**Kick-off: desk stand that turns a phone to follow a face**

Our client, a consumer accessories brand, wants a stand for people who film themselves or make video calls alone and keep walking out of the picture. We make it under contract, 100,000 a year. It is a cheap product, so cost decides wherever the needs below are met.

The client's phone app finds the face and sends left, right and stop over Bluetooth Low Energy. The stand turns the phone. Tilt and portrait or landscape are set by hand.

**Needs**
- Phones in their cases: 60 to 90 mm wide, up to 165 mm long, 10 mm thick and 265 g.
- Turns without end in both directions, at 30 degrees a second or more.
- Tilts from 15 degrees forward to 45 degrees back of upright, and stays where it is left.
- Middle of the phone at least 150 mm above the desk.
- Base no more than 105 mm across; no more than 320 g with its cells.
- Stands on a 10 degree slope at every setting.
- Runs on ordinary cells that the owner replaces: 0.2 W while turning, 50 hours of turning per set. A cell put in backwards does no harm.
- Fits a photo tripod: 1/4-20 thread to ISO 1222, at least 5.5 mm deep, in line with the turning axis.
- Survives a phone pushed in with 20 N while the base is held, the phone holder pulled to its widest with 40 N, the head forced round by hand, and being lifted by its top.
- No screw heads in sight from the front.
- Dry rooms, 5 to 35 °C.

**Means**
We have moulding, presswork, turning, die casting, plating, painting, printing, circuit assembly and final assembly in house or nearby, and the usual catalogue suppliers of motors, springs, bearings, fasteners, rubber and packaging.

---

**What the brief asks of the structure**

The phone weighs 2.6 N and sits high above a small base, so tipping and the 20 N push govern the structure. The drive load is small. A 265 g phone in landscape, 36 mm off the axis, has about 0.00094 kg m² of inertia. Reaching 42 degrees a second in 0.1 s takes 0.007 N m. A 10 degree slope adds 2.6 N × 0.036 m × sin 10° = 0.016 N m.

**1. Keep the hand tilt behind the phone**

A hinge at the arm's foot would be simple. But with 100 mm of arm above it, 45 degrees back puts the phone 71 mm behind the axis. The common centre of mass then lies about 40 mm out, against a foot edge at 42 mm, and nothing is left for a slope.

I put the tilt pin 143 mm above the desk, 28 mm below the clamp's roll axis and 12.5 mm behind its seat. The phone's centre then stays within 36 mm of the pan axis. The arm leans back 14 degrees, then bends 45 degrees forward to the pin. A centred 165 mm phone can therefore tilt fully forward with its lower end about 5 mm above the rim and just in front of the arm.

**2. Use the cells as ballast, round the tripod thread**

Three AA cells give 4.5 V and roughly 10 Wh, which is 50 hours at 0.2 W. AAA cells hold less than half of that. Side by side, the middle AA would lie over the tripod thread. In a triangle they leave the centre free, and their outer corners reach about 39 mm from the axis. That sets the base at 93 mm across.

Each plus contact lies about 0.6 mm behind shoulders, so a pip reaches it and the flat end of a reversed cell does not. A diode guards the board if two or three cells are reversed.

**3. Let bearings carry the head, and let the motor only turn it**

Hung on the gearmotor's shaft, the head would put 20 N × 126 mm = 2.5 N m into a bush 7.2 mm long, or about 350 N at each end of it. Instead the turntable's journal is pressed into two stacked 6802 bearings. The push gives each about 2.34 N m / 5 mm = 470 N for a moment, against a static rating of about 0.8 kN. The top plate overlaps the turntable's edge by 1.4 mm, so the stand can be lifted by its arm.

**4. Gear for a steady picture, and slip before the gears break**

The motor gives 0.3 mN m at 3,000 rpm. Through 250:1 at 60 percent that is 0.045 N m, almost twice the need. Left alone, the head would turn at 72 degrees a second, or 67 behind the diode, and overshoot 60 percent further than at 42 for the same radio delay. So the board pulses the motor to stay at 42. At 400:1 it wouldn't have to, but cells below about 3.5 V would turn the head at less than 30.

An acetal hub on the shaft drives the turntable by friction under a 40 N wave spring. With 0.25 as the mean friction coefficient of the plastic and steel faces, 40 N × 0.25 × (6.0 + 5.1) mm = 0.11 N m. A forced head slips there. The camera closes the loop, so there is no encoder. No wire crosses the joint, so the head turns without end.

**5. Centre every phone with two coupled jaws**

With one fixed jaw, a 90 mm phone would sit 15 mm further off centre than a 60 mm one. Here both jaws slide, and their racks mesh with one 18-tooth pinion. They open from 56 to 100 mm. Each spring gives about 6 N shut and 10.5 N open. Two pads at 6 N hold 2.6 N with a friction coefficient of 0.22, which soft TPU should exceed. At full opening each slide meets a stop in the body: 40 N / (5 × 1.5 mm) = 5.3 MPa.

**6. Make the tilt hold by friction that does not fade**

The heaviest phone's centre lies about 40 mm from the pin, so it needs 0.10 N m, or 0.12 with the clamp. An acetal lug is squeezed between the arm's cheeks by an M3 screw and two disc springs at about 270 N. I estimate that 180 N reaches the faces: 2 × 180 N × 0.17 × 4.8 mm = 0.29 N m. The disc springs keep the force up as the plastic settles. A tooth between the cheeks stops the lug 37 degrees each way.

Roll turns on a round spigot, with a sprung ball and four dimples for portrait and landscape.

**7. Stiffen the arm with a keel**

A plain 15 × 5 mm bar has 15 × 5³ / 12 = 156 mm⁴ and would let the phone nod at a tap on its screen. A 3.2 mm keel behind it raises that to about 410 mm⁴. The push bends it near the root with 20 N × 89 mm = 1.78 N m, and 1,780 × 6.4 / 410 gives 28 MPa. PC-ABS, which yields at about 50 MPa, takes that.

**8. Shape the base round its contents**

The top is an oval, 49.6 by 81 mm, long from front to back, because the board stands upright in front of the motor. Board, switch and button line up behind the front wall. The two cell leads run in the gap of about 5 mm between cell bay and motor. Motor and cell leads have loops and keyed plugs, so both can be plugged in before the base closes.

**How the pieces are made**

- Bell, chassis, cell cover, top plate, turntable, clamp body and cover, jaws: moulded ABS. At 100,000 a year the moulds pay, and walls need draft. The bell takes one slide, for the button's hole.
- Top rim: moulded ABS, chrome plated. Button: translucent PC, with its light pipe moulded in.
- Arm: moulded PC-ABS, with slides for the hollow root, the fork and the tilt screw's hole.
- Knuckle, friction hub, pinion: moulded acetal, because they slide.
- Jaw pads: moulded TPU, soft enough to strip off the core.
- Contacts: stamped steel, nickel plated. Springs: coiled wire; those for the cells are plated too.
- Foot ring and back pad: die cut from self-adhesive EPDM.
- Board: FR4, with its parts on one side.
- Bought: gearmotor, bearings, cells, detent ball, switch, plugs and sockets, screws, nut, washers, inserts, disc and wave springs, shoulder screws.

**How it goes together**

1. Press the bearings into the bell and lay in the rim.
2. Join turntable, hub, wave spring and arm. Press them into the bearings, with a sleeve behind the inner rings.
3. Pass the top plate over the arm and screw it from below. This must come before the clamp is fitted.
4. Fit gearmotor, button and board, and plug in the motor.
5. Stake the contacts to the chassis. Plug in the cell lead with the chassis beside the bell, then close with four screws.
6. Build each jaw with pad, spring and rod. Lay pinion and jaws into the clamp, close it and add the knuckle.
7. Screw the knuckle to the arm and set the tilt to slip at 0.3 N m.
8. Put in the cells, twist the cover 10 degrees and lock it with its screw.

For service, the cover screw frees the cells. Four more screws open the base to board and motor.

**Check against the brief**

- Phones: met. 56 to 100 mm wide; the pads' lips stand 10.9 mm in front of the back pad. Grip at 265 g: to be tested.
- Endless turning: met. Speed: met, 42 degrees a second from fresh cells and 34 at 0.9 V a cell. The motor's winding, 4.5 V / 0.3 A = 15 Ω, takes 0.5 V at 35 mA, so 72 × (2.7 − 0.3 − 0.5) / (4.5 − 0.5) = 34 remain, with almost twice the torque needed. This holds only if radio and motor bridge still work at 2.4 V, which is to be checked.
- Tilt: met, 19 degrees forward to 55 back. Holding: to be tested.
- Height of the phone's middle: met, 178 mm at the usual lean and 160 at the forward stop.
- Base: met, 93 mm. Mass: an estimated 282 g, to be weighed.
- Slope: about 12 degrees with the phone centred and fully forward, from (42 − 19) / 107; to be tested. With the heaviest phone 20 mm too high, (42 − 22) / 116 leaves just under 10. Either the foot ring must grow, or the client must agree that phones are centred; that is still to be asked.
- Power and 50 hours: to be tested. The motor's 35 mA takes 0.16 W. If the radio's supply draws its full 20 mA, the total is 0.25 W and the hours fall short. Motor and radio together may draw 0.2 W / 4.5 V = 44 mA, so the radio sleeps between the app's messages, to average 9 mA or less. Both currents are to be measured.
- Reversed cell: met by the shoulders, which keep its flat end about 0.6 mm off the contact.
- Tripod: thread met, an 8 mm brass insert on the axis.
- 20 N push: arm 28 MPa. The arm's two screws see about 70 N each, to be tested. At 20 N × 35 mm = 0.7 N m the tilt slips back to its stop, whose tooth is to be worked out and tested too. 40 N pull: 5.3 MPa at the stop; bending of the jaw and its slide to be tested. Forced head: to be tested. Lifting by the top: met, as the stand's 2.8 N loads the top plate's edge with 2.8 / (π × 31 × 1.8) = 0.02 MPa.
- Hidden screws: met. Where the phone doesn't cover it, as with a small one in landscape, the edge of the tilt screw's head would show 1.4 mm beside the arm, so the arm has a 2 mm collar round that head.
- Dry rooms: no seal needed. Running at 5 °C, where the cells are weaker, and at 35 °C, where plastics creep faster: to be tested.
- Cost: not costed.

Weak spots, of which I accept the first and the third:
- More than about 10 degrees forward of upright, a long phone must be tilted back before it is rolled.
- The bearings are held by crush ribs in ABS, which may creep. Their grip is to be measured after ageing at 35 °C; if it fades, the bell's seat or the turntable's journal, whichever has lost it, needs a metal sleeve.
- The tilt torque depends on careful setting.
- On a tripod, a 20 N push puts 3.5 N m on the small insert, so the base should be held. If it tears out, stand and phone fall. Tied to the cell pockets only by the floor and the finger wells' 1.5 mm walls, over 5.9 mm of height, the insert's boss would see 3,500 / 24 = 146 MPa. So the boss rises round the insert's head, and between the wells a 2 mm rib ties it to each pocket. If one rib and the two walls beside it took the whole load, they would see 3,500 / (5 × 13.5² / 6) = 23 MPa, which ABS should take, as it yields at about 40. To be tested with the base free.

**What holds up release**

Every open point above. Three tests come first: the push on a tripod with the base free, because a fall could hurt someone; radio and motor bridge at 2.4 V, and the average currents of motor and radio, because the brief's needs are missed if they fail.

design.py (build123d, millimetres) builds the pieces and their assembly, and ends with product, the parts list, where each made piece names the folder of its shop programs. Its other words: bodies: what moves as one, the first standing still; joins: how the copies of a body hold; joints: a tree, each at 0 in the pose drawn; holds_by: the pair that keeps a setting, or hand, or load; loose: taken away before the rest moves; flexible: thin and springy; stops: copies that meet at the end of a range; couples: gears, screws, belts and cables; followers: pushed along until they touch; springs: their two ends; cables: drawn only; order: each copy with the way it comes from, and how far; show: about six seconds of the product at work; set: formed after fitting; prop: only held or worked on; carries: the load of its use; yearly: how many are made in a year; spec: the ratings, loads, sizes and flows of such a product; turn: leaves its place by turning; drives: what moves each axis; tools: tool points with their payload. Part 1 of 2:

FILE: design.py
"""Face-tracking phone stand: a driven pan axis in a flared base, hand-set tilt and roll, and a self-centring spring clamp."""

from math import acos, cos, degrees, pi, radians, sin, tan

from build123d import *


# ---- Moulding and fastenings
DRAFT, FINE = 1.0, 0.6  # degrees on walls; on ribs, bosses and guides
ROOT_FILLET = 0.5  # inside corners
WALL, RIB, SHELL = 2.0, 1.2, 2.6  # usual wall, rib, and the wall of the base
SMALL_PILOT, SMALL_CLEAR, SMALL_BOSS, SMALL_HEAD_ROOM = 1.7, 2.5, 4.6, 4.8  # for 2.2 mm tapping screws
LARGE_PILOT, LARGE_BOSS, LARGE_DEPTH = 2.0, 5.4, 8  # for 2.6 mm tapping screws
STUB_D, STUB_BORE, WAVE_GAP = 6, 6.3, 2.4  # stub through a wave spring, and the room left to the spring
WAVE_OUT, WAVE_IN, WAVE_T, WAVE_TURNS, WAVES = 11.4, 9, 0.28, 3, 3  # 40 N as fitted, 4 N more or less over the stack's tolerance
COLLAR_D, COLLAR_H = 8.4, 1.7  # centres a wave spring, and stops the washer before the spring is crushed
WASHER_D, WASHER_T = 12, 1

# ---- Bell: round at the desk, a long oval at the top. Rows are height, half width, half length
BELL_ROWS = [(4.5, 46.5, 46.5), (8, 46.1, 46.1), (14, 44.4, 45.3), (22, 41.1, 44.2), (32, 36.4, 43.1), (44, 31.5, 42.1), (55, 28.3, 41.4), (65, 26.3, 40.9), (74.7, 24.8, 40.5)]
SEAM_Z, BASE_R = BELL_ROWS[0][:2]
LIP_Z, TOP_A, TOP_B = BELL_ROWS[-1]
LIP_ROUND = 0.4
OVAL_TURN = 6  # the flanks of the oval turn through this angle each way
DECK_Z = 70.4
WELL_R, WELL_Z, WELL_WALL = 17.5, 65, 1.8  # sunk seat of the turntable
BOSS_R, BOSS_ANGLES, BOSS_Z, BOSS_CORED = 37.5, (25, 145, 215, 335), 9.6, 13  # chassis screws

# ---- Top rim and top plate; insets are measured from the bell's top edge
RIM_Z, RIM_OUT, RIM_CREST, RIM_IN, RIM_FLANGE = 75, 1.0, 1.5, 3.2, 4.8
RIM_PLAY = 0.05  # in the bell
PLATE_Z, PLATE_T, PLATE_HOLE_R = 73.3, 1.8, 15.6
PLATE_SCREW_Y, CUP_Z, CUP_FLOOR, CUP_D = 31, 66.2, 1.7, 8

# ---- Button
BUTTON_Z, BUTTON_W, BUTTON_H, BUTTON_PLAY, BUTTON_LEAN = 48.6, 7.7, 13.7, 0.2, 3.6
BUTTON_FACE_Y, BUTTON_FLANGE_Y = -42.4, -38.65
SIGN_D, SIGN_LINE, SIGN_DEPTH = 4.8, 0.6, 0.2  # the power sign, moulded in
BUTTON_BRIM, BUTTON_STEM, BUTTON_WEB, BUTTON_RAMP = 1.35, 3.4, 1.15, 1.4
PIPE_D, PIPE_Y, PIPE_L = 1.8, 5.8, 6.5  # light pipe from the lamp to the button's face

# ---- Board, its switch, and JST PH sockets and plugs
BOARD_W, BOARD_H, BOARD_T, BOARD_Y, BOARD_Z = 28, 30, 1.2, -28.6, 31
GROOVE_DEPTH, GROOVE_PLAY, GROOVE_Z, BOARD_STOP_X, BOARD_STOP_PLAY = 1.2, 0.1, 42, 8, 0.5
SWITCH_W, SWITCH_BODY, SWITCH_FREE, PLUNGER_D, PLUNGER_Z = 6, 3.5, 5, 3.5, 1.2
SWITCH_TRAVEL, SWITCH_PRELOAD = 1.3, 0.6  # the preload takes up the board's play and 0.3 of tolerance
SWITCH_H, BUTTON_TRAVEL = SWITCH_FREE - SWITCH_PRELOAD, round(SWITCH_TRAVEL - SWITCH_PRELOAD, 1)
SWITCH_AT, LAMP_AT = (0, BUTTON_Z - BOARD_Z), (0, BUTTON_Z - BOARD_Z + PIPE_Y)
SOCKET_X, SOCKET_PIN_Y, SOCKET_PITCH, SOCKET_HOLE = 6.5, 6.25, 2, 0.75
SOCKET_W, SOCKET_L, SOCKET_H, PLUG_W, PLUG_H, PLUG_IN, PLUG_OUT = 5.9, 7.6, 4.8, 4.7, 3.5, 5, 1.9
WIRE_D, PLUG_GRIP = 1.1, 0.02

# ---- Pan drive
MOTOR_Z, GEARBOX_D, GEARBOX_H, EAR_Y, EAR_D, EAR_T = 51, 32, 13, 21, 8, 1.5
CAN_D, CAN_H, CAN_X, TAG_X, TAG_Y, TAG_H = 24.4, 12.3, 3.5, 3, -9, 2
SHAFT_D, SHAFT_FLATS, SHAFT_H, SHAFT_SHOULDER, SHAFT_IN, SHAFT_PLAY = 5, 3, 7.6, 1.6, 6, 0.05  # one ground pin cores the hub's socket, to 0.02
MOTOR_RPM, GEAR_RATIO, MOTOR_MNM, GEAR_YIELD, SLIP_NM = 3000, 250, 0.3, 0.6, 0.11
PAN_SPEED = 42  # degrees a second; the board pulses the motor so that fresh cells don't exceed it
CELL_VOLTS, DIODE_VOLTS = 4.5, 0.3
BEARING_BORE, BEARING_D, BEARING_W, BEARING_RING, BEARING_PRESS = 15, 24, 5, 1.44, 0.15  # two 6802 ball bearings carry the head's weight and its overhang
SEAT_Z, LEDGE_T = WELL_Z - 2 * BEARING_W, 1.6
CRUSH_RIBS, CRUSH_W, CRUSH_DRAFT = 9, 2.4, 0.5  # seat and journal grip the rings by ribs, which take up the moulding's scatter
JOURNAL_Z, JOURNAL_BORE, ABUTMENT_D = 54.5, 10.5, 17.4
TABLE_Z, TABLE_R, TABLE_T, TABLE_RIM_H, TABLE_RIBS, TABLE_RIB_H = 69.5, 17, 2.8, 1.5, 6, 1
HUB_Z, HUB_D, HUB_FLANGE_D, HUB_TOP, HUB_SOCKET = 53, 10, 13.4, 60.5, 6.2
ARM_SCREW_X, ARM_PILOT_L, ARM_SPIGOT_D, ARM_SPIGOT_H = 10.3, 5.3, 4.2, 0.7

# ---- Arm. Root rows are height, and how far the section has gone from the bar's toward the circle
ARM_W, ARM_T, ARM_BEVEL, ARM_LEAN = 15, 5, 1.2, 14
ARM_CROSS_Z = 78  # where the bar's centre line crosses the pan axis
ROOT_R = 15.2
ROOT_ROWS = [(73.5, 1), (74.8, 0.76), (76.5, 0.52), (78.5, 0.3), (81, 0.13), (84, 0.03), (88, 0)]
ROOT_ANGLES = (14, 38)  # where the bevel's two edges run out on the circle
ROOT_ROOM = [(TABLE_Z, 13.2, 13.1), (72.6, 13, 12.9), (74.8, 10.6, 9), (77.2, 8, 5), (80, 5.8, 1.7), (84, 4.6, 0.6)]  # height and half axes of the hollow
ARM_L, BEND_R, BEND, NECK_L = 42, 15, 45, 15  # behind the phone the bar bends forward, so that a 6.7 inch phone has the whole tilt
RECESS_W, RECESS_DEPTH, RECESS_FROM, RECESS_TO = 9.6, 2, 86, 129  # behind the bar, between these heights
KEEL_W, KEEL_ROOT, KEEL_BEND, KEEL_END = 3.2, 7.5, 5.8, 10  # rib behind the bar: its depth from the bar's middle, and its end before the pin

# ---- Tilt: disc springs press the fork's cheeks on the acetal lug with about 270 N; the screw is set so that the lug slips at 0.3 N m
TILT_BACK, TILT_RANGE = 18, 37
BARREL_R, BARREL_RUN_OUT, FORK_PLAY, FORK_LEAD, FORK_LAND = 6.5, 25, 0.08, 0.6, 1.8
NECK_HOLE_D, NECK_HOLE_AT, NECK_HOLE_X = 3.4, 8.2, 3.6  # cores out each cheek below the pin
LUG_T, LUG_R, LUG_RELIEF_D, LUG_RELIEF, KNUCKLE_REACH, KNUCKLE_DROP = 3.6, 6, 7, 0.3, 12.5, 28
TOOTH_ANGLE, TOOTH_PLAY, TILT_STOP_R = 20, 0.4, 9  # a tooth between the cheeks meets the lug's shoulders
PIN_CLEAR, PIN_SEAT_X, PIN_HEAD_ROOM, NUT_ROOM = 3.2, 4.8, 8.4, 5.7  # ISO 7045 M3 screw and ISO 10511 nut
TILT_WASHER_D, TILT_WASHER_T = 7, 0.5  # ISO 7089 M3
CONE_D, CONE_T, CONE_FREE, CONE_FITTED = 8, 0.5, 0.7, 0.59  # disc springs
SHROUD_D, SHROUD_X = 9.8, 9.9  # boss that hides the nut
PIN_COLLAR_D, PIN_COLLAR_X = 10.4, ARM_W / 2 + 2  # collar that hides the screw's head

# ---- Roll, in the clamp's frame, whose z points from the clamp's back at the user
DISC_R, DISC_T, DISC_LAND, DISC_HUB_R, DISC_HUB_H, CHIN_R, CHIN_Y = 13, 2.6, 0.5, 6.5, 5, 5, 33.5
DETENT_R, DETENT_BALL, DETENT_DROP, DETENT_SLOPE = 9.3, 3, 0.7, 45
DETENT_SPRING = dict(wire=0.5, outer=2.9, active_coils=8, free_length=8.9, fitted_length=6.8)  # 12 N in a dimple, 16 N between them
DETENT_DEPTH = DETENT_SPRING["fitted_length"] + DETENT_BALL - DETENT_DROP

# ---- Clamp body
CLAMP_L, CLAMP_H, CLAMP_FLOOR, CLAMP_Z, CLAMP_WALL, CLAMP_ROUND = 53.4, 31, 1.7, 9.2, 1.4, 2.2
LID_T, LID_SCREW_X, LID_SEAT_Z, LID_HEAD_Z, PAD_RECESS = 1.8, 19, 3.5, 2, 0.3
BACK_PAD = (47, 24, 4)  # length, height, corner radius
SHEET_T = 1  # self-adhesive rubber sheet
MODULE, PINION_TEETH, RACK_TEETH, RACK_W, BACKLASH, PRESSURE_ANGLE = 0.5, 18, 17, 4, 0.1, 20
POST_D, PINION_HUB_D, ISLAND_X = 5.4, 7.7, 6.5
ISLAND_RAMP, ISLAND_LEAD = 1.5, 0.5  # length and depth of the ramps that lead the racks' teeth on to the islands
SLIDE_PLAY, SLIDE_TAIL, SLIDE_FLOOR = 0.15, -25.3, 1.5  # slides and pinion are greased
CHANNEL_Y, CHANNEL_W, STOP_X, STOP_T, STOP_W, STOP_TOP, STOP_LEAD = 9.1, 5.6, 19.7, 2.6, 5, 7.4, 0.8
CAGE_GAP = 0.5  # a bar across the channel holds the spring until the stop's lead-in lifts it off by this much
ROD_D, ROD_L, ROD_Z, ROD_HEAD_D, ROD_HEAD_H = 2.5, 46, 6.1, 5.2, 1.6  # a long shoulder screw, whose head is the spring's seat
ROD_THREAD_D, ROD_THREAD_L, ROD_PILOT, ROD_PILOT_L = 2, 4.6, 1.6, 5.2
CHANNEL_END = STOP_X + STOP_T + 0.3
SLIDE_SEAT = CHANNEL_END - ROD_L
SLIDE_BACK, SLIDE_FRONT = CLAMP_FLOOR + 0.1, CLAMP_Z - 0.2
PITCH_R = MODULE * PINION_TEETH / 2
SLIDE_IN, SLIDE_OUT = PITCH_R - MODULE, CLAMP_H / 2 - CLAMP_WALL - SLIDE_PLAY

# ---- Jaws, drawn shut. Blade rows are depth, half height, thickness
GRIP_MIN, GRIP_MAX, JAW_PAD_T, JAW_SQUEEZE = 56, 100, 1.4, 0.1
BLADE_ROWS = [(SLIDE_FRONT, 16, 5), (14, 15.8, 4.8), (17.7, 15.2, 4.3), (20.7, 13.5, 3.6), (23, 10.6, 2.7), (24.6, 7, 1.7), (25.3, 3.6, 0.9)]
BLADE_TURN, BLADE_HEEL = 16, (8, 15.6, 4.3)
WINDOW_Z, WINDOW_H, WINDOW_W, WINDOW_FLARE, LINER_T = 15.5, 15.8, 8.6, 10, 0.8
LEDGE_X, LINER_BARB, LINER_COLLAR, LINER_SQUEEZE = 1.9, 0.8, 1.1, 0.05  # the liner's collar hooks behind a square ledge in the window
PAD_INSET, PAD_SUNK, PAD_LIP_Z, PAD_LIP_H = 1.1, 0.6, 22.6, 0.5  # the pad's recess and its lip
FOOT_T = 2.1  # the jaw's end wall, which closes the body
BLADE_X = GRIP_MIN / 2 + JAW_PAD_T - PAD_SUNK
JAW_TRAVEL = (GRIP_MAX - GRIP_MIN) / 2

# ---- The phone that it holds
PHONE_W, PHONE_H, PHONE_T, PHONE_R = 60, 121, 6.7, 9.5
PHONE_Z = CLAMP_Z + LID_T - PAD_RECESS + SHEET_T
JAW_SET = (PHONE_W - GRIP_MIN) / 2 - JAW_SQUEEZE
JAW_SPRING = dict(wire=0.5, outer=5.2, active_coils=30, free_length=72, fitted_length=round(STOP_X - SLIDE_SEAT - JAW_SET, 1))  # 6 N shut, 10.5 N open

# ---- Chassis
BAND_R, BAND_Z, BAND_FOOT_R, BOTTOM_Z, SHOULDER_R = 46.1, 4, 44.2, 0.8, 45.6
NOTCH_W, NOTCH_Z = 6.5, 2  # lets a nail at the cell cover's edge
FLOOR_Z, SPIGOT_R, SPIGOT_IN, SPIGOT_Z = 2.5, 43.5, 42.2, 7
FLOOR_TOP = FLOOR_Z + SHELL
PILLAR_D, PILLAR_FLOOR, PILLAR_CUP = 7.8, 1.6, 1.2
TRIPOD_D, TRIPOD_PITCH, NUT_Z, NUT_L, NUT_BOSS_D = 6.35, 1.27, 0.4, 8, 15  # 1/4-20 UNC tripod socket, ISO 1222; it stands proud of the cover, so that the tripod bears on it
NUT_HOLE, NUT_KNURL, NUT_HEAD_D, NUT_HEAD_H = 8, 8.5, 10, 1.3  # its head lies inside the base, against the screw's pull
NUT_HUB_Z = 16  # the boss rises round the head to here, as do the ribs that tie it to the cell pockets
LOCK_R, LOCK_ANGLE, INSERT_D, INSERT_L = 34, 108, 3, 4  # M2 cover screw; the insert's hole is d + 1

# ---- Three IEC LR6 cells, 49.2 to 50.5 long, in a triangle round the tripod socket; lengths run from the middle of a side
CELL_D, CELL_L, CELL_R, CELL_Z, CELL_PLUS = 14.3, 50.3, 22.6, 10, 26.95
CELL_ANGLES, CORNER_ANGLES = (0, 120, 240), (60, 180, 300)
PLUS, MINUS = -1, 1  # the two sides of a corner
BAY_W, BAY_TOP, BAY_WALL = 14.8, 17.4, 1.5
BAY_END = {PLUS: 26.5, MINUS: 25.1}  # the plus wall lets a pip of 1 mm reach its contact, and keeps a reversed cell off it; the minus wall stops a cell before its spring is solid
SCOOP_FROM, SCOOP_TO, SCOOP_OUT, SCOOP_TOP = 6.7, 21.5, 19, 15  # a well at each corner lets a fingertip behind the cells
CLIP_Y, CLIP_L, CLIP_H = -4, 4, 3.5  # fork on the first pocket, which grips the cell leads

# ---- Cell contacts: rigid legs that lie against the chassis, with a coil spring on each minus leg
CONTACT_Z, CONTACT_T, CONTACT_W, CONTACT_BEND_R, CONTACT_LEG, CONTACT_END = 14.5, 0.4, 6, 0.4, 11.3, 4.6
CONTACT_BACK = {PLUS: CELL_PLUS + CONTACT_T, MINUS: 29.1}
CELL_SPRING = dict(wire=0.5, outer=4.8, active_coils=4, free_length=8.3, fitted_length=round(CONTACT_BACK[MINUS] - CONTACT_T - CELL_L + CELL_PLUS, 2))  # 3.7 N on the shortest cell, 6.3 N on the longest
NICHE_W, KNEE_ROOM = 6.5, 0.5
STAKE_X, STAKE_D, STAKE_HOLE, STAKE_HEAD_D, STAKE_HEAD_H, STAKE_POST_D = 2.6, 1.6, 1.7, 2.8, 0.7, 3.4

# ---- Cell cover and foot ring
COVER_R, COVER_Z, COVER_PLAY, RING_OUT, RING_IN = 42.7, 0.7, 0.3, 42, 36.5
HOOK_R, HOOK_T, HOOK_W, HOOK_TOE, HOOK_TOP, HOOK_TURN = 35.4, 1.5, 5, 2, 6.8, 10
HOOK_ANGLES = (0, 120, 246)  # uneven, so that the cover goes on one way only
HOOK_REST = FLOOR_TOP + 0.25
NUB_R, NUB_ANGLE, NUB_D, NUB_H = 40.5, 55, 2.4, 0.6  # between two hooks, where the cover bends; it clicks into the floor
GRIP_X, GRIP_PITCH, GRIP_L = 24, 3, 14


# ---------------------------------------------------------------- sketches and features that several pieces share
def lean(height, angle=FINE):
    return height * tan(radians(angle))


def polar(r, angle):
    return r * cos(radians(angle)), r * sin(radians(angle))


def level(z):
    return Plane.XY.offset(z)


def outline(points, plane=Plane.XZ):
    with BuildSketch(plane) as sketch:
        with BuildLine():
            Polyline(*points, close=True)
        make_face()
    return sketch.sketch


def oval(a, b, plane, turn=OVAL_TURN, half=False):
    """Four tangent arcs, 2a wide and 2b long; half: only what lies at +x."""
    t = radians(turn)
    shift = (b - a) / (1 - 1 / cos(t) + tan(t))
    x, y = (a + shift) * cos(t) - shift, (a + shift) * sin(t)
    with BuildSketch(plane) as sketch:
        with BuildLine():
            ThreePointArc((x, -y), (a, 0), (x, y))
            if half:
                RadiusArc((x, y), (0, b), shift * tan(t) - b)
                Line((0, b), (0, -b))
                RadiusArc((0, -b), (x, -y), shift * tan(t) - b)
            else:
                ThreePointArc((x, y), (0, b), (-x, y))
                ThreePointArc((-x, y), (-a, 0), (-x, -y))
                ThreePointArc((-x, -y), (0, -b), (x, -y))
        make_face()
    return sketch.sketch


def top_oval(inset, z):
    return oval(TOP_A - inset, TOP_B - inset, level(z))


def peg(d, root, tip, draft=FINE, mode=Mode.ADD):
    """A round boss or cored hole, d across at the height root, that narrows toward tip."""
    height = abs(tip - root)
    radii = (d / 2, d / 2 - lean(height, draft))[:: 1 if tip > root else -1]
    with Locations((0, 0, (root + tip) / 2)):
        Cone(*radii, height, mode=mode) if draft else Cylinder(d / 2, height, mode=mode)


def bore(d, mouth, floor, draft=0):
    peg(d, mouth, floor, draft, Mode.SUBTRACT)


def lead_in(d, mouth, way, size=0.3):
    """A chamfer at the mouth of a hole that runs up (1) or down (-1) from there."""
    bore(d + 2 * size, mouth, mouth + way * (size + 0.1), 45)


def block(x0, x1, y0, y1, root, tip, draft=FINE, mode=Mode.ADD):
    """A rib or pocket with these sizes at the height root, that narrows toward tip."""
    extrude(outline([(x0, y0), (x1, y0), (x1, y1), (x0, y1)], level(root)), amount=tip - root, taper=draft, mode=mode)


def corners(builder, z, *radii):
    """The level edges at the height z; with radii, only the circles of those sizes."""
    flat = [e for e in builder.edges() if all(abs((e @ t).Z - z) < 0.001 for t in (0, 0.3, 0.7))]
    return [e for e in flat if not radii or e.geom_type == GeomType.CIRCLE and any(abs(e.radius - r) < 0.15 for r in radii)]


# ---------------------------------------------------------------- base
def bell_room():
    """The hollow of the bell, less all that stands in it."""
    under = DECK_Z - SHELL
    middle = BOARD_Y - BOARD_T / 2
    with BuildPart() as room:
        loft([oval(a - SHELL, b - SHELL, level(z)) for z, a, b in BELL_ROWS])
        split(bisect_by=level(under), keep=Keep.BOTTOM)
        bore(2 * (WELL_R + WELL_WALL), under, WELL_Z - WALL, DRAFT)
        bore(BEARING_D + 2 * SHELL, WELL_Z - WALL, SEAT_Z - LEDGE_T, DRAFT)
        with GridLocations(0, 2 * EAR_Y, 1, 2):  # gearmotor posts
            bore(LARGE_BOSS + 0.3, under, MOTOR_Z, FINE)
        with GridLocations(0, 2 * PLATE_SCREW_Y, 1, 2):
            bore(CUP_D, under, CUP_Z - CUP_FLOOR, DRAFT)
        with Locations(*[polar(BOSS_R, a) for a in BOSS_ANGLES]):  # chassis bosses, which run out in the wall
            bore(SMALL_BOSS + 2 * lean(MOTOR_Z - BOSS_Z), MOTOR_Z, BOSS_Z, FINE)
        with BuildSketch(level(BOSS_Z + 2.5)):
            with Locations(*[Rot(Z=a) * Pos(BOSS_R + 4, 0) for a in BOSS_ANGLES]):
                Rectangle(8, RIB - 0.2)
        extrude(amount=25, taper=-FINE, mode=Mode.SUBTRACT)
        inner, edge, reach = BOARD_W / 2 - GROOVE_DEPTH, BOARD_W / 2 + GROOVE_PLAY, BASE_R - 10
        gap = BOARD_T / 2 + lean(under - GROOVE_Z)
        guide = [(inner + 0.3, -gap - 0.1), (edge + 0.3, -gap - 0.1), (edge + 0.3, gap + 0.1), (inner + 0.3, gap + 0.1), (inner + 0.3, gap + 1.1), (edge + 1.3, gap + 1.1), (edge + 1.3, -gap - 0.1), (reach, -gap - 0.1), (reach, -gap - 1.1), (inner + 0.3, -gap - 1.1)]
        for side in (1, -1):  # grooves and stops for the board
            extrude(outline([(side * x, middle + y) for x, y in guide], level(GROOVE_Z)), amount=under - GROOVE_Z, dir=(0, 0, 1), taper=-FINE, mode=Mode.SUBTRACT)
            block(side * BOARD_STOP_X - 0.7, side * BOARD_STOP_X + 0.7, middle - 2, middle + 2, under, BOARD_Z + BOARD_H + BOARD_STOP_PLAY, mode=Mode.SUBTRACT)
    return room.part


def crush_ribs(crest, root, z0, z1, draft=0):
    """Ribs between two diameters, led in at z1; with draft they rise toward z0."""
    back = 1 if root > crest else -1
    with BuildPart() as ribs:
        revolve(outline([(root / 2, z0), (crest / 2 - back * lean(0.95 * abs(z1 - z0), draft), z0), (crest / 2, z1 + (z0 - z1) / 20), (crest / 2 + back * 0.3, z1), (root / 2, z1)]), Axis.Z)
        with BuildSketch(level(z0)):
            with PolarLocations(crest / 2, CRUSH_RIBS, 90):
                Rectangle(WALL, CRUSH_W)
        extrude(amount=z1 - z0, mode=Mode.INTERSECT)
    return ribs.part


def button_hole():
    """Through the whole wall, from a little inside it."""
    with BuildPart() as hole:
        with BuildSketch(Plane.XZ.offset(-BUTTON_FLANGE_Y - 1)):
            with Locations((0, BUTTON_Z)):
                SlotOverall(BUTTON_H + 2 * BUTTON_PLAY, BUTTON_W + 2 * BUTTON_PLAY, rotation=90)
        extrude(amount=BASE_R)
    return hole.part


def make_bell():
    with BuildPart() as bell:
        loft([oval(a, b, level(z)) for z, a, b in BELL_ROWS])
        fillet(corners(bell, LIP_Z), LIP_ROUND)
        add(bell_room(), mode=Mode.SUBTRACT)
        loft([top_oval(RIM_OUT, DECK_Z), top_oval(RIM_OUT - lean(RIM_Z - DECK_Z), RIM_Z)], mode=Mode.SUBTRACT)
        bore(2 * WELL_R, DECK_Z, WELL_Z, DRAFT)
        bore(BEARING_D + 0.25, WELL_Z, SEAT_Z, FINE)
        add(crush_ribs(BEARING_D - BEARING_PRESS, BEARING_D + 1, SEAT_Z, WELL_Z))
        lead_in(BEARING_D + 0.25, WELL_Z, -1)
        bore(BEARING_D - 2 * BEARING_RING + 0.4, SEAT_Z, SEAT_Z - LEDGE_T, DRAFT)
        with GridLocations(0, 2 * EAR_Y, 1, 2):
            bore(LARGE_PILOT + 0.05, MOTOR_Z, MOTOR_Z + LARGE_DEPTH, FINE)
            lead_in(LARGE_PILOT, MOTOR_Z, 1)
            bore(3.2, DECK_Z, MOTOR_Z + LARGE_DEPTH + RIB, DRAFT)
        with GridLocations(0, 2 * PLATE_SCREW_Y, 1, 2):
            bore(SMALL_BOSS + 0.4, DECK_Z, CUP_Z, DRAFT)
            bore(SMALL_CLEAR, CUP_Z, CUP_Z - CUP_FLOOR)
        with Locations(*[polar(BOSS_R, a) for a in BOSS_ANGLES]):
            bore(SMALL_PILOT + 0.05, BOSS_Z, BOSS_Z + BOSS_CORED, FINE)
            lead_in(SMALL_PILOT, BOSS_Z, 1)
        add(button_hole(), mode=Mode.SUBTRACT)
    return bell.part


def rim_opening():
    """The inside of the rim's flange, which narrows upward."""
    seat = PLATE_Z - PLATE_T
    with BuildPart() as opening:
        loft([top_oval(RIM_FLANGE, DECK_Z), top_oval(RIM_FLANGE + lean(seat - DECK_Z, DRAFT), seat)])
    return opening.part


def make_top_rim():
    seat, foot = PLATE_Z - PLATE_T, RIM_OUT + RIM_PLAY
    with BuildPart() as rim:
        loft([top_oval(foot, DECK_Z), top_oval(foot + lean(RIM_Z - DECK_Z, DRAFT), RIM_Z)])
        loft([top_oval(RIM_IN + lean(PLATE_T, DRAFT), seat), top_oval(RIM_IN, PLATE_Z), top_oval(RIM_CREST, RIM_Z)], ruled=True, mode=Mode.SUBTRACT)
        add(rim_opening(), mode=Mode.SUBTRACT)
    return rim.part


def make_top_plate():
    under = PLATE_Z - PLATE_T
    with BuildPart() as plate:
        extrude(top_oval(RIM_IN + 0.1, under), amount=PLATE_T)
        bore(2 * PLATE_HOLE_R, PLATE_Z, under)
        lead_in(2 * PLATE_HOLE_R, PLATE_Z, -1, 0.4)
        with GridLocations(0, 2 * PLATE_SCREW_Y, 1, 2):
            peg(SMALL_BOSS, under, CUP_Z, DRAFT)
            bore(SMALL_PILOT, CUP_Z, under + 0.3)
            lead_in(SMALL_PILOT, CUP_Z, 1)
    return plate.part


def make_button():
    """z points out of the wall, from the flange's front."""
    height = BUTTON_FLANGE_Y - BUTTON_FACE_Y
    slope = Plane.XY.rotated((-BUTTON_LEAN, 0, 0))
    with BuildPart() as button:
        with BuildSketch(level(-RIB)):
            SlotOverall(BUTTON_H + 0.06, BUTTON_W + 0.06, rotation=90)
        extrude(amount=height + 2 * RIB, taper=FINE)
        split(bisect_by=slope.offset(height), keep=Keep.BOTTOM)
        split(bisect_by=slope, keep=Keep.TOP)
        fillet(button.faces().sort_by(Axis.Z)[-1].edges(), 0.7)
        with BuildSketch(slope.offset(height - SIGN_DEPTH)):
            Circle(SIGN_D / 2)
            Circle(SIGN_D / 2 - SIGN_LINE, mode=Mode.SUBTRACT)
            with Locations((0, SIGN_D / 3)):
                Rectangle(SIGN_D / 2, SIGN_D / 2, mode=Mode.SUBTRACT)
                SlotOverall(0.6 * SIGN_D, SIGN_LINE, rotation=90)
        extrude(amount=2 * SIGN_DEPTH, dir=(0, 0, 1), mode=Mode.SUBTRACT)
        with BuildSketch(slope):
            SlotOverall(BUTTON_H + 2 * BUTTON_BRIM, BUTTON_W + 2 * BUTTON_BRIM, rotation=90)
        extrude(amount=-RIB)
        with BuildSketch(level(height - 1.5)):
            SlotOverall(BUTTON_H - 2 * RIB, BUTTON_W - 2 * RIB, rotation=90)
        extrude(amount=-height - RIB, taper=-DRAFT, mode=Mode.SUBTRACT)
        fillet(corners(button, height - 1.5), ROOT_FILLET)
        tip = BUTTON_FLANGE_Y - (BOARD_Y - BOARD_T - SWITCH_H)  # a cross of ribs presses the switch
        block(-BUTTON_WEB / 2, BUTTON_WEB / 2, -BUTTON_STEM / 2 - BUTTON_RAMP, BUTTON_STEM / 2, height - 1.5, tip)
        chamfer(button.faces().sort_by(Axis.Z)[0].edges().sort_by(Axis.Y)[0], BUTTON_RAMP)  # the plunger rides up it as the board slides in
        block(-BUTTON_STEM / 2, BUTTON_STEM / 2, -BUTTON_WEB / 2, BUTTON_WEB / 2, height - 1.5, tip)
        with Locations((0, PIPE_Y)):
            peg(PIPE_D, height - 1.5, -PIPE_L)
    return button.part


def corner(s, out, side=1):
    """A point s along a cell and out from the centre, in the frame of the corner where two cells meet (x along its middle)."""
    return s * cos(pi / 6) + out / 2, side * (out * cos(pi / 6) - s / 2)


def chevron(start, end, out):
    return [(start / cos(pi / 6), 0), corner(start, out, -1), corner(end, out, -1), (end / cos(pi / 6), 0), corner(end, out), corner(start, out)]


def contact_seat(side):
    """In a corner's frame: on top of the wall behind a contact's leg, with x along the cell and away from it."""
    return Pos(*corner(CONTACT_BACK[side], CELL_R, side)) * Rot(Z=-30 * side)


def contact_seats(side):
    return [Rot(Z=a) * contact_seat(side) for a in CORNER_ANGLES]


def trough(wall):
    """One cell's pocket, grown by wall; its plus end is at +y, where the wall is thinner to clear the bell."""
    r, top = BAY_W / 2 + wall, BAY_TOP + wall
    with BuildPart() as pocket:
        with BuildSketch(Plane.XZ):
            with BuildLine():
                mouth = r + lean(top - r - FLOOR_Z, DRAFT)
                Polyline((-r, top - r), (-mouth, FLOOR_Z), (mouth, FLOOR_Z), (r, top - r))
                ThreePointArc((r, top - r), (0, top), (-r, top - r))
            make_face()
        extrude(amount=CELL_L, both=True)
        block(-BAY_W, BAY_W, -BAY_END[MINUS] - wall, BAY_END[PLUS] + min(wall, RIB), FLOOR_Z, top + 1, DRAFT, Mode.INTERSECT)
    return pocket.part


def scoop(wall):
    """The finger well at a corner, grown by wall."""
    with BuildPart() as well:
        extrude(outline(chevron(SCOOP_FROM - wall, SCOOP_TO + 2 * wall, SCOOP_OUT), level(FLOOR_Z)), amount=SCOOP_TOP + wall - FLOOR_Z, taper=DRAFT)
    return well.part


def niche(wall=0):
    """The slot in a pocket's end in which a contact's leg lies, grown by wall."""
    top = CONTACT_Z if wall else CONTACT_Z - KNEE_ROOM
    grown = wall + lean(top - FLOOR_Z)
    with BuildPart() as slot:
        block(-NICHE_W, grown, -NICHE_W / 2 - wall, NICHE_W / 2 + wall, FLOOR_Z, top)
    return slot.part


def hatch(reach):
    """The opening above a niche, through which a contact goes in with its spring."""
    with BuildPart() as opening:
        block(-reach, KNEE_ROOM + 0.1, -NICHE_W / 2 - 0.1, NICHE_W / 2 + 0.1, BAY_TOP + BAY_WALL + 0.1, CONTACT_Z - KNEE_ROOM)
    return opening.part


def cell_bay():
    """Pockets, wells and niches: all that opens downward."""
    with BuildPart() as bay:
        with PolarLocations(CELL_R, 3):
            add(trough(0))
        with PolarLocations(0, 3, CORNER_ANGLES[0]):
            add(scoop(0))
        with Locations(*contact_seats(PLUS), *contact_seats(MINUS)):
            add(niche())
    return bay.part


def tripod_rib():
    """From the tripod nut's boss to a cell's pocket, between two finger wells."""
    with BuildPart() as rib:
        block(NUT_BOSS_D / 2 - 1, CELL_R - BAY_W / 2 + BAY_WALL, -WALL / 2 - 0.1, WALL / 2 + 0.1, SEAM_Z, NUT_HUB_Z)
    return rib.part


def hook_slot():
    """A bayonet slot: narrow where the hook rests, wide where it enters."""
    spread = degrees((HOOK_W / 2 + 0.3) / HOOK_R)
    with BuildSketch(level(FLOOR_Z)) as slot:
        for width, start, end in ((HOOK_T, -spread, HOOK_TURN), (HOOK_T + HOOK_TOE, HOOK_TURN - spread, HOOK_TURN + spread)):
            near, far = HOOK_R - 0.3, HOOK_R + width + 0.4
            with BuildLine():
                ThreePointArc(*[polar(near, a) for a in (start, (start + end) / 2, end)])
                ThreePointArc(*[polar(far, a) for a in (start, (start + end) / 2, end)])
                for a in (start, end):
                    Line(polar(near, a), polar(far, a))
            make_face()
    return slot.sketch


def make_chassis(staked=True):
    """staked: with the contacts' pins melted down to heads; else as it leaves the mould."""
    recess = COVER_R + COVER_PLAY
    seats = contact_seats(PLUS) + contact_seats(MINUS)
    stakes = [seat * Pos(STAKE_X, 0) for seat in seats]
    with BuildPart() as chassis:
        with BuildSketch(Plane.XZ):
            with BuildLine():
                Polyline((BAND_R, BAND_Z), (SHOULDER_R, BAND_Z), (SHOULDER_R, SEAM_Z), (SPIGOT_R + 0.1, SEAM_Z), (SPIGOT_R - 0.1, SPIGOT_Z - 0.5), (SPIGOT_R - 0.5, SPIGOT_Z), (SPIGOT_IN + 0.1, SPIGOT_Z), (SPIGOT_IN, FLOOR_TOP), (0, FLOOR_TOP), (0, FLOOR_Z), (recess, FLOOR_Z), (recess + 0.1, BOTTOM_Z), (BAND_FOOT_R, BOTTOM_Z))
                Spline((BAND_FOOT_R, BOTTOM_Z), (BAND_R, BAND_Z), tangents=((1, 0), (0.1, 1)))
            make_face()
        revolve(axis=Axis.Z)
        with PolarLocations(CELL_R, 3):
            add(trough(BAY_WALL))
        with PolarLocations(0, 3, CORNER_ANGLES[0]):
            add(scoop(BAY_WALL))
        with Locations(*seats):
            add(niche(BAY_WALL))
        with Locations(*stakes):
            peg(STAKE_POST_D + 0.3, SEAM_Z, CONTACT_Z)
        with Locations(*[polar(BOSS_R, a) for a in BOSS_ANGLES]):
            peg(PILLAR_D, SEAM_Z, BOSS_Z + PILLAR_CUP, DRAFT)
        peg(NUT_BOSS_D, FLOOR_Z, NUT_HUB_Z, DRAFT)
        with PolarLocations(0, 3):
            add(tripod_rib())
        peg(NUT_BOSS_D, FLOOR_Z, NUT_Z, DRAFT)
        with Locations(polar(LOCK_R, LOCK_ANGLE)):
            peg(2 * INSERT_D, SEAM_Z, FLOOR_Z + INSERT_L + 2.5, DRAFT)
        middle = BOARD_Y - BOARD_T / 2
        block(-1, 1, middle - 3, middle + 3, SEAM_Z, BOARD_Z)  # post that keeps the board in its grooves
        for x in (CELL_R - WIRE_D - RIB, CELL_R + WIRE_D):
            block(x, x + RIB, CLIP_Y - CLIP_L / 2, CLIP_Y + CLIP_L / 2, BAY_TOP, BAY_TOP + BAY_WALL + CLIP_H)
        add(cell_bay(), mode=Mode.SUBTRACT)
        for side, reach in ((PLUS, 3), (MINUS, CELL_SPRING["free_length"] + 1)):
            with Locations(*contact_seats(side)):
                add(hatch(reach), mode=Mode.SUBTRACT)
        for a in HOOK_ANGLES:
            extrude(Rot(Z=a) * hook_slot(), amount=SHELL, dir=(0, 0, 1), mode=Mode.SUBTRACT)
        for turn, more in ((0, 0.1), (HOOK_TURN, 1.8)):  # dimples for the cover's nub, shut and open
            with Locations(polar(NUB_R, NUB_ANGLE + turn)):
                bore(NUB_D + more, FLOOR_Z, FLOOR_Z + NUB_H + 0.1, 45)
        block(-NOTCH_W / 2, NOTCH_W / 2, -BASE_R - 1, -COVER_R + 1, 0, NOTCH_Z, 15, Mode.SUBTRACT)
        with Locations(*[polar(BOSS_R, a) for a in BOSS_ANGLES]):
            bore(SMALL_HEAD_ROOM + 0.2, FLOOR_Z, BOSS_Z - PILLAR_FLOOR, DRAFT)
            bore(SMALL_CLEAR, FLOOR_Z, BOSS_Z)
            bore(SMALL_BOSS + 0.5, BOSS_Z + PILLAR_CUP, BOSS_Z, 5)
        bore(NUT_HEAD_D + 1.2, NUT_HUB_Z, NUT_Z + NUT_L, DRAFT)
        bore(NUT_HOLE, NUT_Z, NUT_Z + NUT_L)
        lead_in(NUT_HOLE, NUT_Z + NUT_L, -1)
        with Locations(polar(LOCK_R, LOCK_ANGLE)):
            bore(INSERT_D, FLOOR_Z, FLOOR_Z + INSERT_L + 1, FINE)
        top = CONTACT_Z + CONTACT_T
        with Locations(*stakes):
            peg(STAKE_D, CONTACT_Z, top if staked else top + STAKE_HEAD_H * (STAKE_HEAD_D / STAKE_D) ** 2, 0)
            if staked:
                peg(STAKE_HEAD_D, top, top + STAKE_HEAD_H, 0)
    return chassis.part


def cover_hook():
    heel, toe = HOOK_R + HOOK_T, HOOK_R + HOOK_T + HOOK_TOE
    side = [(HOOK_R, FLOOR_Z), (heel, FLOOR_Z), (heel + lean(SHELL, DRAFT), HOOK_REST), (toe, HOOK_REST), (toe - 0.05, HOOK_TOP - 0.4), (toe - 0.4, HOOK_TOP), (HOOK_R + 0.5, HOOK_TOP), (HOOK_R + 0.1, HOOK_TOP - 0.6)]
    with BuildPart() as hook:
        extrude(outline(side), amount=HOOK_W, both=True)
        block(HOOK_R - 1, toe + 1, -HOOK_W / 2, HOOK_W / 2, FLOOR_Z, HOOK_TOP, DRAFT, Mode.INTERSECT)
    return hook.part


def make_cell_cover():
    with BuildPart() as cover:
        peg(2 * COVER_R, FLOOR_Z, COVER_Z, DRAFT)
        revolve(outline([(RING_IN - 0.1, 0), (RING_OUT + 0.1, 0), (RING_OUT + 0.1, SHEET_T), (RING_IN - 0.1, SHEET_T)]), Axis.Z, mode=Mode.SUBTRACT)
        bore(NUT_BOSS_D + 2 * COVER_PLAY, FLOOR_Z, 0)
        with BuildSketch(level(FLOOR_Z)):
            with Locations(*[Rot(Z=a) * Pos(HOOK_R + HOOK_T + HOOK_TOE / 2 + 0.15, 0) for a in HOOK_ANGLES]):  # windows through which the mould forms the toes
                Rectangle(HOOK_TOE + 0.3, HOOK_W + 0.6)
        extrude(amount=-FLOOR_Z, taper=-DRAFT, mode=Mode.SUBTRACT)
        with Locations(*[Rot(Z=a) for a in HOOK_ANGLES]):
            add(cover_hook())
        with Locations(polar(NUB_R, NUB_ANGLE)):
            peg(NUB_D, FLOOR_Z, FLOOR_Z + NUB_H, 45)
        with BuildSketch(level(COVER_Z)):  # thumb grooves
            with GridLocations(0, 2 * GRIP_X, 1, 2):
                with GridLocations(GRIP_PITCH, 0, 5, 1):
                    SlotOverall(GRIP_L, 1.5, rotation=90)
        extrude(amount=0.5, mode=Mode.SUBTRACT)
        with Locations(polar(LOCK_R, LOCK_ANGLE)):
            bore(2.3, FLOOR_Z, COVER_Z)
            bore(3.8, COVER_Z, COVER_Z + 1, 45)
    return cover.part


def make_foot_ring():
    with BuildPart() as ring:
        with BuildSketch():
            Circle(RING_OUT)
            Circle(RING_IN, mode=Mode.SUBTRACT)
        extrude(amount=SHEET_T)
    return ring.part


def contact_leg():
    """Bends down from its plate, and lies against the wall at x = 0."""
    with BuildSketch(Plane.XZ) as side:
        with BuildLine():
            knee = JernArc((CONTACT_BEND_R, CONTACT_T / 2), (-1, 0), CONTACT_BEND_R + CONTACT_T / 2, 90)
            PolarLine(knee @ 1, CONTACT_LEG, 270)
        trace(line_width=CONTACT_T)
    with BuildPart() as strip:
        extrude(side.sketch, amount=CONTACT_W / 2, both=True)
    return strip.part


def bridge_plate():
    near, far = CELL_R - CONTACT_W / 2, CELL_R + CONTACT_W / 2
    half = [(CONTACT_BEND_R + 1, near), (CONTACT_BEND_R, near), (CONTACT_BEND_R, far), (STAKE_X, far), (CONTACT_END, CELL_R + 0.8)]
    return [corner(CONTACT_BACK[side] + x, out, side) for side in (PLUS, MINUS) for x, out in half[::-side]]


def make_bridge():
    """Joins two cells at a corner."""
    with BuildPart() as bridge:
        extrude(outline(bridge_plate(), Plane.XY), amount=CONTACT_T, dir=(0, 0, 1))
        with Locations(contact_seat(PLUS), contact_seat(MINUS)):
            add(contact_leg())
            with Locations((STAKE_X, 0)):
                bore(STAKE_HOLE, 0, CONTACT_T)
    return bridge.part


def terminal_plate():
    half = [(CONTACT_BEND_R, CONTACT_W / 2), (CONTACT_END - 1.5, CONTACT_W / 2), (CONTACT_END, CONTACT_W / 2 - 1.5)]
    return [(x, -y) for x, y in half] + half[::-1]


def make_terminal():
    """Takes a lead from the first or the last cell."""
    with BuildPart() as terminal:
        extrude(outline(terminal_plate(), Plane.XY), amount=CONTACT_T)
        add(contact_leg())
        with Locations((STAKE_X, 0)):
            bore(STAKE_HOLE, 0, CONTACT_T)
    return terminal.part


def make_board():
    with BuildPart() as board:
        with BuildSketch():
            with Locations((0, BOARD_H / 2)):
                RectangleRounded(BOARD_W, BOARD_H, 1)
            with Locations((-SOCKET_X, SOCKET_PIN_Y), (SOCKET_X, SOCKET_PIN_Y)):
                with GridLocations(SOCKET_PITCH, 0, 2, 1):
                    Circle(SOCKET_HOLE / 2, mode=Mode.SUBTRACT)
        extrude(amount=BOARD_T)
    return board.part


# ---------------------------------------------------------------- pan joint
def make_turntable():
    """Its journal is pressed into both bearings, down to the abutment."""
    under, floor, top = TABLE_Z - TABLE_T, TABLE_Z - WALL, TABLE_Z + TABLE_RIM_H
    with BuildPart() as table:
        revolve(outline([(0, under), (TABLE_R - 0.1, under), (TABLE_R, top), (ROOT_R + 0.5, top), (ROOT_R + 0.15, top - 0.5), (ROOT_R + 0.1, TABLE_Z), (0, TABLE_Z)]), Axis.Z)
        peg(ABUTMENT_D, under, WELL_Z, DRAFT)
        with PolarLocations(0, TABLE_RIBS, 90):
            block(JOURNAL_BORE / 2, TABLE_R - 0.6, -RIB / 2 - 0.1, RIB / 2 + 0.1, under, under - TABLE_RIB_H, DRAFT)
        with GridLocations(2 * ARM_SCREW_X, 0, 2, 1):
            bore(SMALL_HEAD_ROOM, WELL_Z, floor, DRAFT)
        peg(BEARING_BORE, WELL_Z, JOURNAL_Z)
        chamfer(table.faces().sort_by(Axis.Z)[0].edges(), 0.3)
        add(crush_ribs(BEARING_BORE + BEARING_PRESS - lean(BEARING_W, CRUSH_DRAFT), BEARING_BORE - 1, WELL_Z, JOURNAL_Z, CRUSH_DRAFT))
        bore(JOURNAL_BORE, JOURNAL_Z, floor, FINE)
        fillet(corners(table, floor, JOURNAL_BORE / 2), ROOT_FILLET)
        peg(COLLAR_D, TABLE_Z, TABLE_Z + COLLAR_H, DRAFT)
        bore(STUB_BORE, floor, TABLE_Z + COLLAR_H, FINE)
        with GridLocations(2 * ARM_SCREW_X, 0, 2, 1):
            bore(SMALL_CLEAR, floor, TABLE_Z)
            bore(ARM_SPIGOT_D + 0.3, TABLE_Z, TABLE_Z - ARM_SPIGOT_H, DRAFT)
    return table.part


def flatted(play, plane):
    """Section of the gearmotor's shaft."""
    with BuildSketch(plane) as section:
        Circle((SHAFT_D + play) / 2)
        Rectangle(2 * SHAFT_D, SHAFT_FLATS + play, mode=Mode.INTERSECT)
    return section.sketch


def make_friction_hub():
    """Keyed to the shaft. Its flange drives the journal's end, and slips when the head is forced."""
    top = TABLE_Z + WAVE_GAP
    with BuildPart() as hub:
        peg(HUB_FLANGE_D, JOURNAL_Z, HUB_Z, DRAFT)
        peg(HUB_D + 0.2, JOURNAL_Z, HUB_TOP)
        peg(STUB_D + 0.1, HUB_TOP, top)
        chamfer(hub.faces().sort_by(Axis.Z)[-1].edges(), 0.3)
        fillet(corners(hub, HUB_TOP, STUB_D / 2), 2 * ROOT_FILLET)
        extrude(flatted(SHAFT_PLAY, level(HUB_Z)), amount=HUB_SOCKET, mode=Mode.SUBTRACT)
        chamfer(hub.faces().sort_by(Axis.Z)[0].inner_wires()[0].edges(), 0.3)
        bore(LARGE_PILOT, top, top - LARGE_DEPTH)
        lead_in(LARGE_PILOT, top, -1)
    return hub.part


# ---------------------------------------------------------------- arm and knuckle
BAR = Pos(0, 0, ARM_CROSS_Z) * Rot(-ARM_LEAN, 0, 0)  # z runs up the bar
NECK = Pos(0, -BEND_R, ARM_L) * Rot(BEND, 0, 0) * Pos(0, BEND_R, NECK_L)  # in the bar's frame, on the tilt axis; z runs up the neck
NECK_TURN = 90 + ARM_LEAN - BEND - TILT_BACK
PIN = BAR * NECK * Rot(NECK_TURN, 0, 0)  # on the tilt axis, turned as the clamp is
CLAMP = PIN * Pos(0, KNUCKLE_DROP, KNUCKLE_REACH)
FORK_X = (LUG_T + FORK_PLAY) / 2
TOOTH = polar(LUG_R + TOOTH_PLAY + 0.4, TOOTH_ANGLE - 90)  # the rear corner of the fork's tooth


def root_section(z, share):
    """The bar's bevelled section, swollen by share toward the root's circle."""
    w, t, b = ARM_W / 2, ARM_T / 2, ARM_BEVEL
    low, high = ROOT_ANGLES
    right = [(w - b, -t, -high), (w, b - t, -low), (w, t - b, low), (w - b, t, high)]
    marks = right + [(-x, -y, a + 180) for x, y, a in right] + [(w - b, -t, 360 - high)]

    def spot(x, y, angle):
        flat = Vector(x, y / cos(radians(ARM_LEAN)) + lean(z - ARM_CROSS_Z, ARM_LEAN))
        return flat * (1 - share) + Vector(*polar(ROOT_R, angle)) * share

    with BuildSketch(level(z)) as section:
        with BuildLine():
            for p, q in zip(marks, marks[1:]):
                ThreePointArc(spot(*p), spot(*[(u + v) / 2 for u, v in zip(p, q)]), spot(*q)) if share else Line(spot(*p), spot(*q))
        make_face()
    return section.sketch


def side_view(place, y=0, z=0):
    point = (place * Pos(0, y, z)).position
    return Vector(point.Y, point.Z)


def flank(behind):
    """The line up the bar and round its bend, so far behind its middle."""
    Line((behind, 0), (behind, ARM_L))
    return JernArc((behind, ARM_L), (0, 1), BEND_R + behind, BEND)


def cheek_faces():
    """The room between the cheeks: parallel along a land through the pin and the tooth's corner, with draft either side of it."""
    far = 3 * BARREL_R
    half = [(FORK_X + lean(far - FORK_LAND, DRAFT), -far), (FORK_X, -FORK_LAND), (FORK_X, FORK_LAND), (FORK_X + lean(far - FORK_LAND, DRAFT), far)]
    with BuildPart() as room:
        extrude(outline(half + [(-x, y) for x, y in half[::-1]], Plane(Rot(TOOTH_ANGLE, 0, 0))), amount=far, both=True)
    return room.part


def fork_gap():
    """The gap between the cheeks, less the tooth that stops the knuckle both ways."""
    half = [TOOTH, polar(KEEL_END, TOOTH_ANGLE - 90), (2 * BARREL_R, -KEEL_END), (2 * BARREL_R, 2 * BARREL_R)]
    lead = [(FORK_X - 0.1, BARREL_R - FORK_LEAD - 0.1), (FORK_X + FORK_LEAD, BARREL_R), (FORK_X + FORK_LEAD, BARREL_R + 1)]
    with BuildPart() as gap:
        extrude(outline(half + [(-y, z) for y, z in half[::-1]], Plane.YZ), amount=BARREL_R, both=True)
        add(cheek_faces(), mode=Mode.INTERSECT)
        revolve(outline(lead + [(-x, r) for x, r in lead[::-1]], Plane(Rot(-20, 0, 0))), Axis.X, 220)
    return gap.part


def arm_bar():
    """The bar with its neck and barrel, standing along z."""
    t = ARM_T / 2
    with BuildPart() as bar:
        with BuildSketch(Plane.YZ):
            with BuildLine():
                swells = {s: side_view(NECK, *polar(BARREL_R, 90 - s * (90 + BARREL_RUN_OUT))) for s in (1, -1)}
                Line((-t, 0), (t, 0))
                for s, swell in swells.items():
                    bend = flank(s * t)
                    Spline(bend @ 1, swell, tangents=(bend % 1, polar(1, 90 + BEND - s * BARREL_RUN_OUT)))
                ThreePointArc(swells[1], side_view(NECK, 0, BARREL_R), swells[-1])
            make_face()
        extrude(amount=ARM_W / 2, both=True)
        chamfer([e for f in bar.faces().filter_by(Axis.X) for e in f.edges() if e.center().Z > 1], ARM_BEVEL)
    return bar.part


def arm_recess():
    """Thins the bar from behind, either side of the keel."""
    with BuildPart() as recess:
        with BuildSketch(Plane(BAR * Plane.YZ.location)):
            with BuildLine():
                bend = flank(ARM_T / 2 - RECESS_DEPTH)
                end = bend @ 1 + (bend % 1) * NECK_L
                Polyline(bend @ 1, end, (3 * ARM_T, end.Y), (3 * ARM_T, 0), (ARM_T / 2 - RECESS_DEPTH, 0))
            make_face()
        extrude(amount=ARM_W / 2, both=True)
        with BuildSketch(Plane.XZ):
            with Locations((0, (RECESS_FROM + RECESS_TO) / 2)):
                RectangleRounded(RECESS_W, RECESS_TO - RECESS_FROM, 2)
        extrude(amount=-5 * ARM_T, taper=-FINE, mode=Mode.INTERSECT)
    return recess.part

def arm_keel():
    """Deepest at the root, where the bar bends most. It stands along z, like the bar."""
    with BuildPart() as keel:
        with BuildSketch(Plane.YZ):
            with BuildLine():
                bend = flank(0)
                slope = Line((KEEL_ROOT, 0), (KEEL_BEND, ARM_L))
                crest = TangentArc(slope @ 1, side_view(NECK, ARM_T / 2, -KEEL_END), tangent=slope % 1)
                Polyline(crest @ 1, side_view(NECK, 0, -KEEL_END), bend @ 1)
                Line((0, 0), slope @ 0)
            make_face()
        extrude(amount=KEEL_W, both=True)
        narrow = KEEL_W / 2 - lean(BEND_R, DRAFT)
        extrude(outline([(KEEL_W - narrow, -BEND_R), (narrow, BEND_R), (-narrow, BEND_R), (narrow - KEEL_W, -BEND_R)], Plane.XY), amount=2 * ARM_L, dir=(0, 0, 1), mode=Mode.INTERSECT)
        chamfer([e for e in keel.edges() if abs(e.center().X) > 1 and e.center().Z > 1 and e.center().Y > ARM_T / 2], 0.6)
    return keel.part


def root_room():
    """The hollow under the root, less its two screw bosses."""
    with BuildPart() as room:
        for z, a, b in ROOT_ROOM:
            with BuildSketch(level(z)):
                with Locations((0, max(0, lean(z - ARM_CROSS_Z, ARM_LEAN)))):
                    Ellipse(a, b)
        loft(ruled=True)
        with BuildSketch(level(TABLE_Z)):
            with GridLocations(2 * ARM_SCREW_X + 4, 0, 2, 1):
                SlotOverall(SMALL_BOSS + 4, SMALL_BOSS)
        extrude(amount=12, taper=-DRAFT, mode=Mode.SUBTRACT)
    return room.part


def make_arm():
    with BuildPart() as arm:
        add(BAR * arm_bar())
        split(bisect_by=level(ROOT_ROWS[-1][0]), keep=Keep.TOP)
        loft([root_section(*row) for row in ROOT_ROWS])
        extrude(root_section(*ROOT_ROWS[0]), amount=ROOT_ROWS[0][0] - TABLE_Z, dir=(0, 0, -1))
        add(arm_recess(), mode=Mode.SUBTRACT)
        add(BAR * arm_keel())
        add(root_room(), mode=Mode.SUBTRACT)
        with GridLocations(2 * ARM_SCREW_X, 0, 2, 1):
            peg(ARM_SPIGOT_D, TABLE_Z, TABLE_Z - ARM_SPIGOT_H, 5)
            bore(SMALL_PILOT + 0.05, TABLE_Z - ARM_SPIGOT_H, TABLE_Z + ARM_PILOT_L, FINE)
            lead_in(SMALL_PILOT, TABLE_Z - ARM_SPIGOT_H, 1)
        add(BAR * NECK * fork_gap(), mode=Mode.SUBTRACT)
        with Locations(BAR * NECK * Rot(0, 90, 0)):
            peg(SHROUD_D, -ARM_W / 2, -SHROUD_X, 5)
            peg(PIN_COLLAR_D, ARM_W / 2, PIN_COLLAR_X, DRAFT)
            bore(PIN_CLEAR, -ARM_W, ARM_W)
            bore(PIN_HEAD_ROOM, PIN_COLLAR_X, PIN_SEAT_X, FINE)
            lead_in(PIN_CLEAR, PIN_SEAT_X, -1)
        with Locations(*[BAR * NECK * Pos(0, 0, -NECK_HOLE_AT) * Rot(0, a, 0) for a in (90, -90)]):
            bore(NECK_HOLE_D, ARM_W / 2, NECK_HOLE_X, DRAFT)
        with BuildSketch(Plane(BAR * NECK * Plane.YZ.location).offset(-PIN_SEAT_X)):
            RegularPolygon(NUT_ROOM / 2, 6, major_radius=False)
        extrude(amount=PIN_SEAT_X - SHROUD_X - 1, taper=-FINE, mode=Mode.SUBTRACT)
    return arm.part


def make_knuckle():
    """z = 0 is the face on which the clamp turns."""
    pin, swing = Vector(-KNUCKLE_DROP, -KNUCKLE_REACH), TILT_RANGE + TOOTH_ANGLE
    about_pin = lambda r, angle: pin + Vector(*polar(r, 270 - NECK_TURN + angle))  # angles from the neck
    with BuildPart() as knuckle:
        slant = degrees(acos((DISC_R - CHIN_R) / CHIN_Y)) - 90
        with BuildSketch(level(-DISC_LAND)):
            with BuildLine():
                upper = [polar(DISC_R, a) for a in (slant, 90, 180 - slant)]
                lower = [Vector(*polar(CHIN_R, a)) - Vector(0, CHIN_Y) for a in (slant, -90, 180 - slant)]
                ThreePointArc(*upper)
                ThreePointArc(*lower)
                Line(upper[0], lower[0])
                Line(upper[2], lower[2])
            make_face()
        extrude(amount=DISC_T - DISC_LAND, dir=(0, 0, -1))
        peg(2 * DISC_R - 0.4, -DISC_LAND, 0, 30)
        with BuildSketch(Plane.YZ):
            with BuildLine():
                rim = ThreePointArc(*[about_pin(LUG_R, a) for a in (-swing, 0, swing)])
                front, back, hub = about_pin(TILT_STOP_R, -swing), about_pin(TILT_STOP_R, swing), 0.3 - DISC_HUB_R
                Polyline(rim @ 1, back, (back.X + 3, back.Y), (hub, 0.2 - DISC_HUB_H), (hub, -DISC_T), (front.X - lean(KNUCKLE_REACH, DRAFT), -DISC_T), front, rim @ 0)
            make_face()
        extrude(amount=LUG_T / 2, both=True)
        peg(2 * DISC_HUB_R, -DISC_T, -DISC_HUB_H, DRAFT)
        with Locations((0, DETENT_R)):
            peg(DETENT_BALL + 2.8, -DISC_T, -DETENT_DEPTH - RIB, DRAFT)
            bore(DETENT_BALL + 0.25, 0, -DETENT_DEPTH, FINE)
        peg(COLLAR_D, -DISC_HUB_H, -DISC_HUB_H - COLLAR_H, DRAFT)
        bore(STUB_BORE + 0.05, 0, -DISC_HUB_H - COLLAR_H, FINE)
        lead_in(STUB_BORE, 0, -1)
        with Locations(*[Pos(0, pin.X, pin.Y) * Rot(0, a, 0) for a in (90, -90)]):
            bore(PIN_CLEAR, 0, LUG_T)
            bore(LUG_RELIEF_D, LUG_T / 2, LUG_T / 2 - LUG_RELIEF, 30)  # only the outer ring rubs
            lead_in(PIN_CLEAR, LUG_T / 2 - LUG_RELIEF, -1)
    return knuckle.part


# ---------------------------------------------------------------- clamp
def slide_room():
    """The inside of the body, which opens at each end for one slide."""
    x, y, lane = CLAMP_L / 2, CLAMP_H / 2 - CLAMP_WALL, SLIDE_IN - SLIDE_PLAY
    half = [(x - RIB, -y), (x - RIB, lane - 0.5), (x + 2, lane - 0.5), (x + 2, y)]
    with BuildPart() as room:
        extrude(outline(half + [(-u, -v) for u, v in half], level(CLAMP_Z)), amount=CLAMP_FLOOR - CLAMP_Z, taper=FINE)
    return room.part


def spring_stop():
    """The spring's seat and the jaw's end stop, forked round the rod."""
    with BuildPart() as stop:
        block(STOP_X, STOP_X + STOP_T, CHANNEL_Y - STOP_W / 2, CHANNEL_Y + STOP_W / 2, CLAMP_FLOOR, STOP_TOP)
        chamfer(stop.edges().filter_by(Axis.Y).group_by(Axis.Z)[-1].sort_by(Axis.X)[0], STOP_LEAD)
        block(STOP_X - 1, CHANNEL_END + 1, CHANNEL_Y - ROD_D / 2 - 0.2, CHANNEL_Y + ROD_D / 2 + 0.2, STOP_TOP, ROD_Z - ROD_D / 2 - 0.2, mode=Mode.SUBTRACT)
    return stop.part
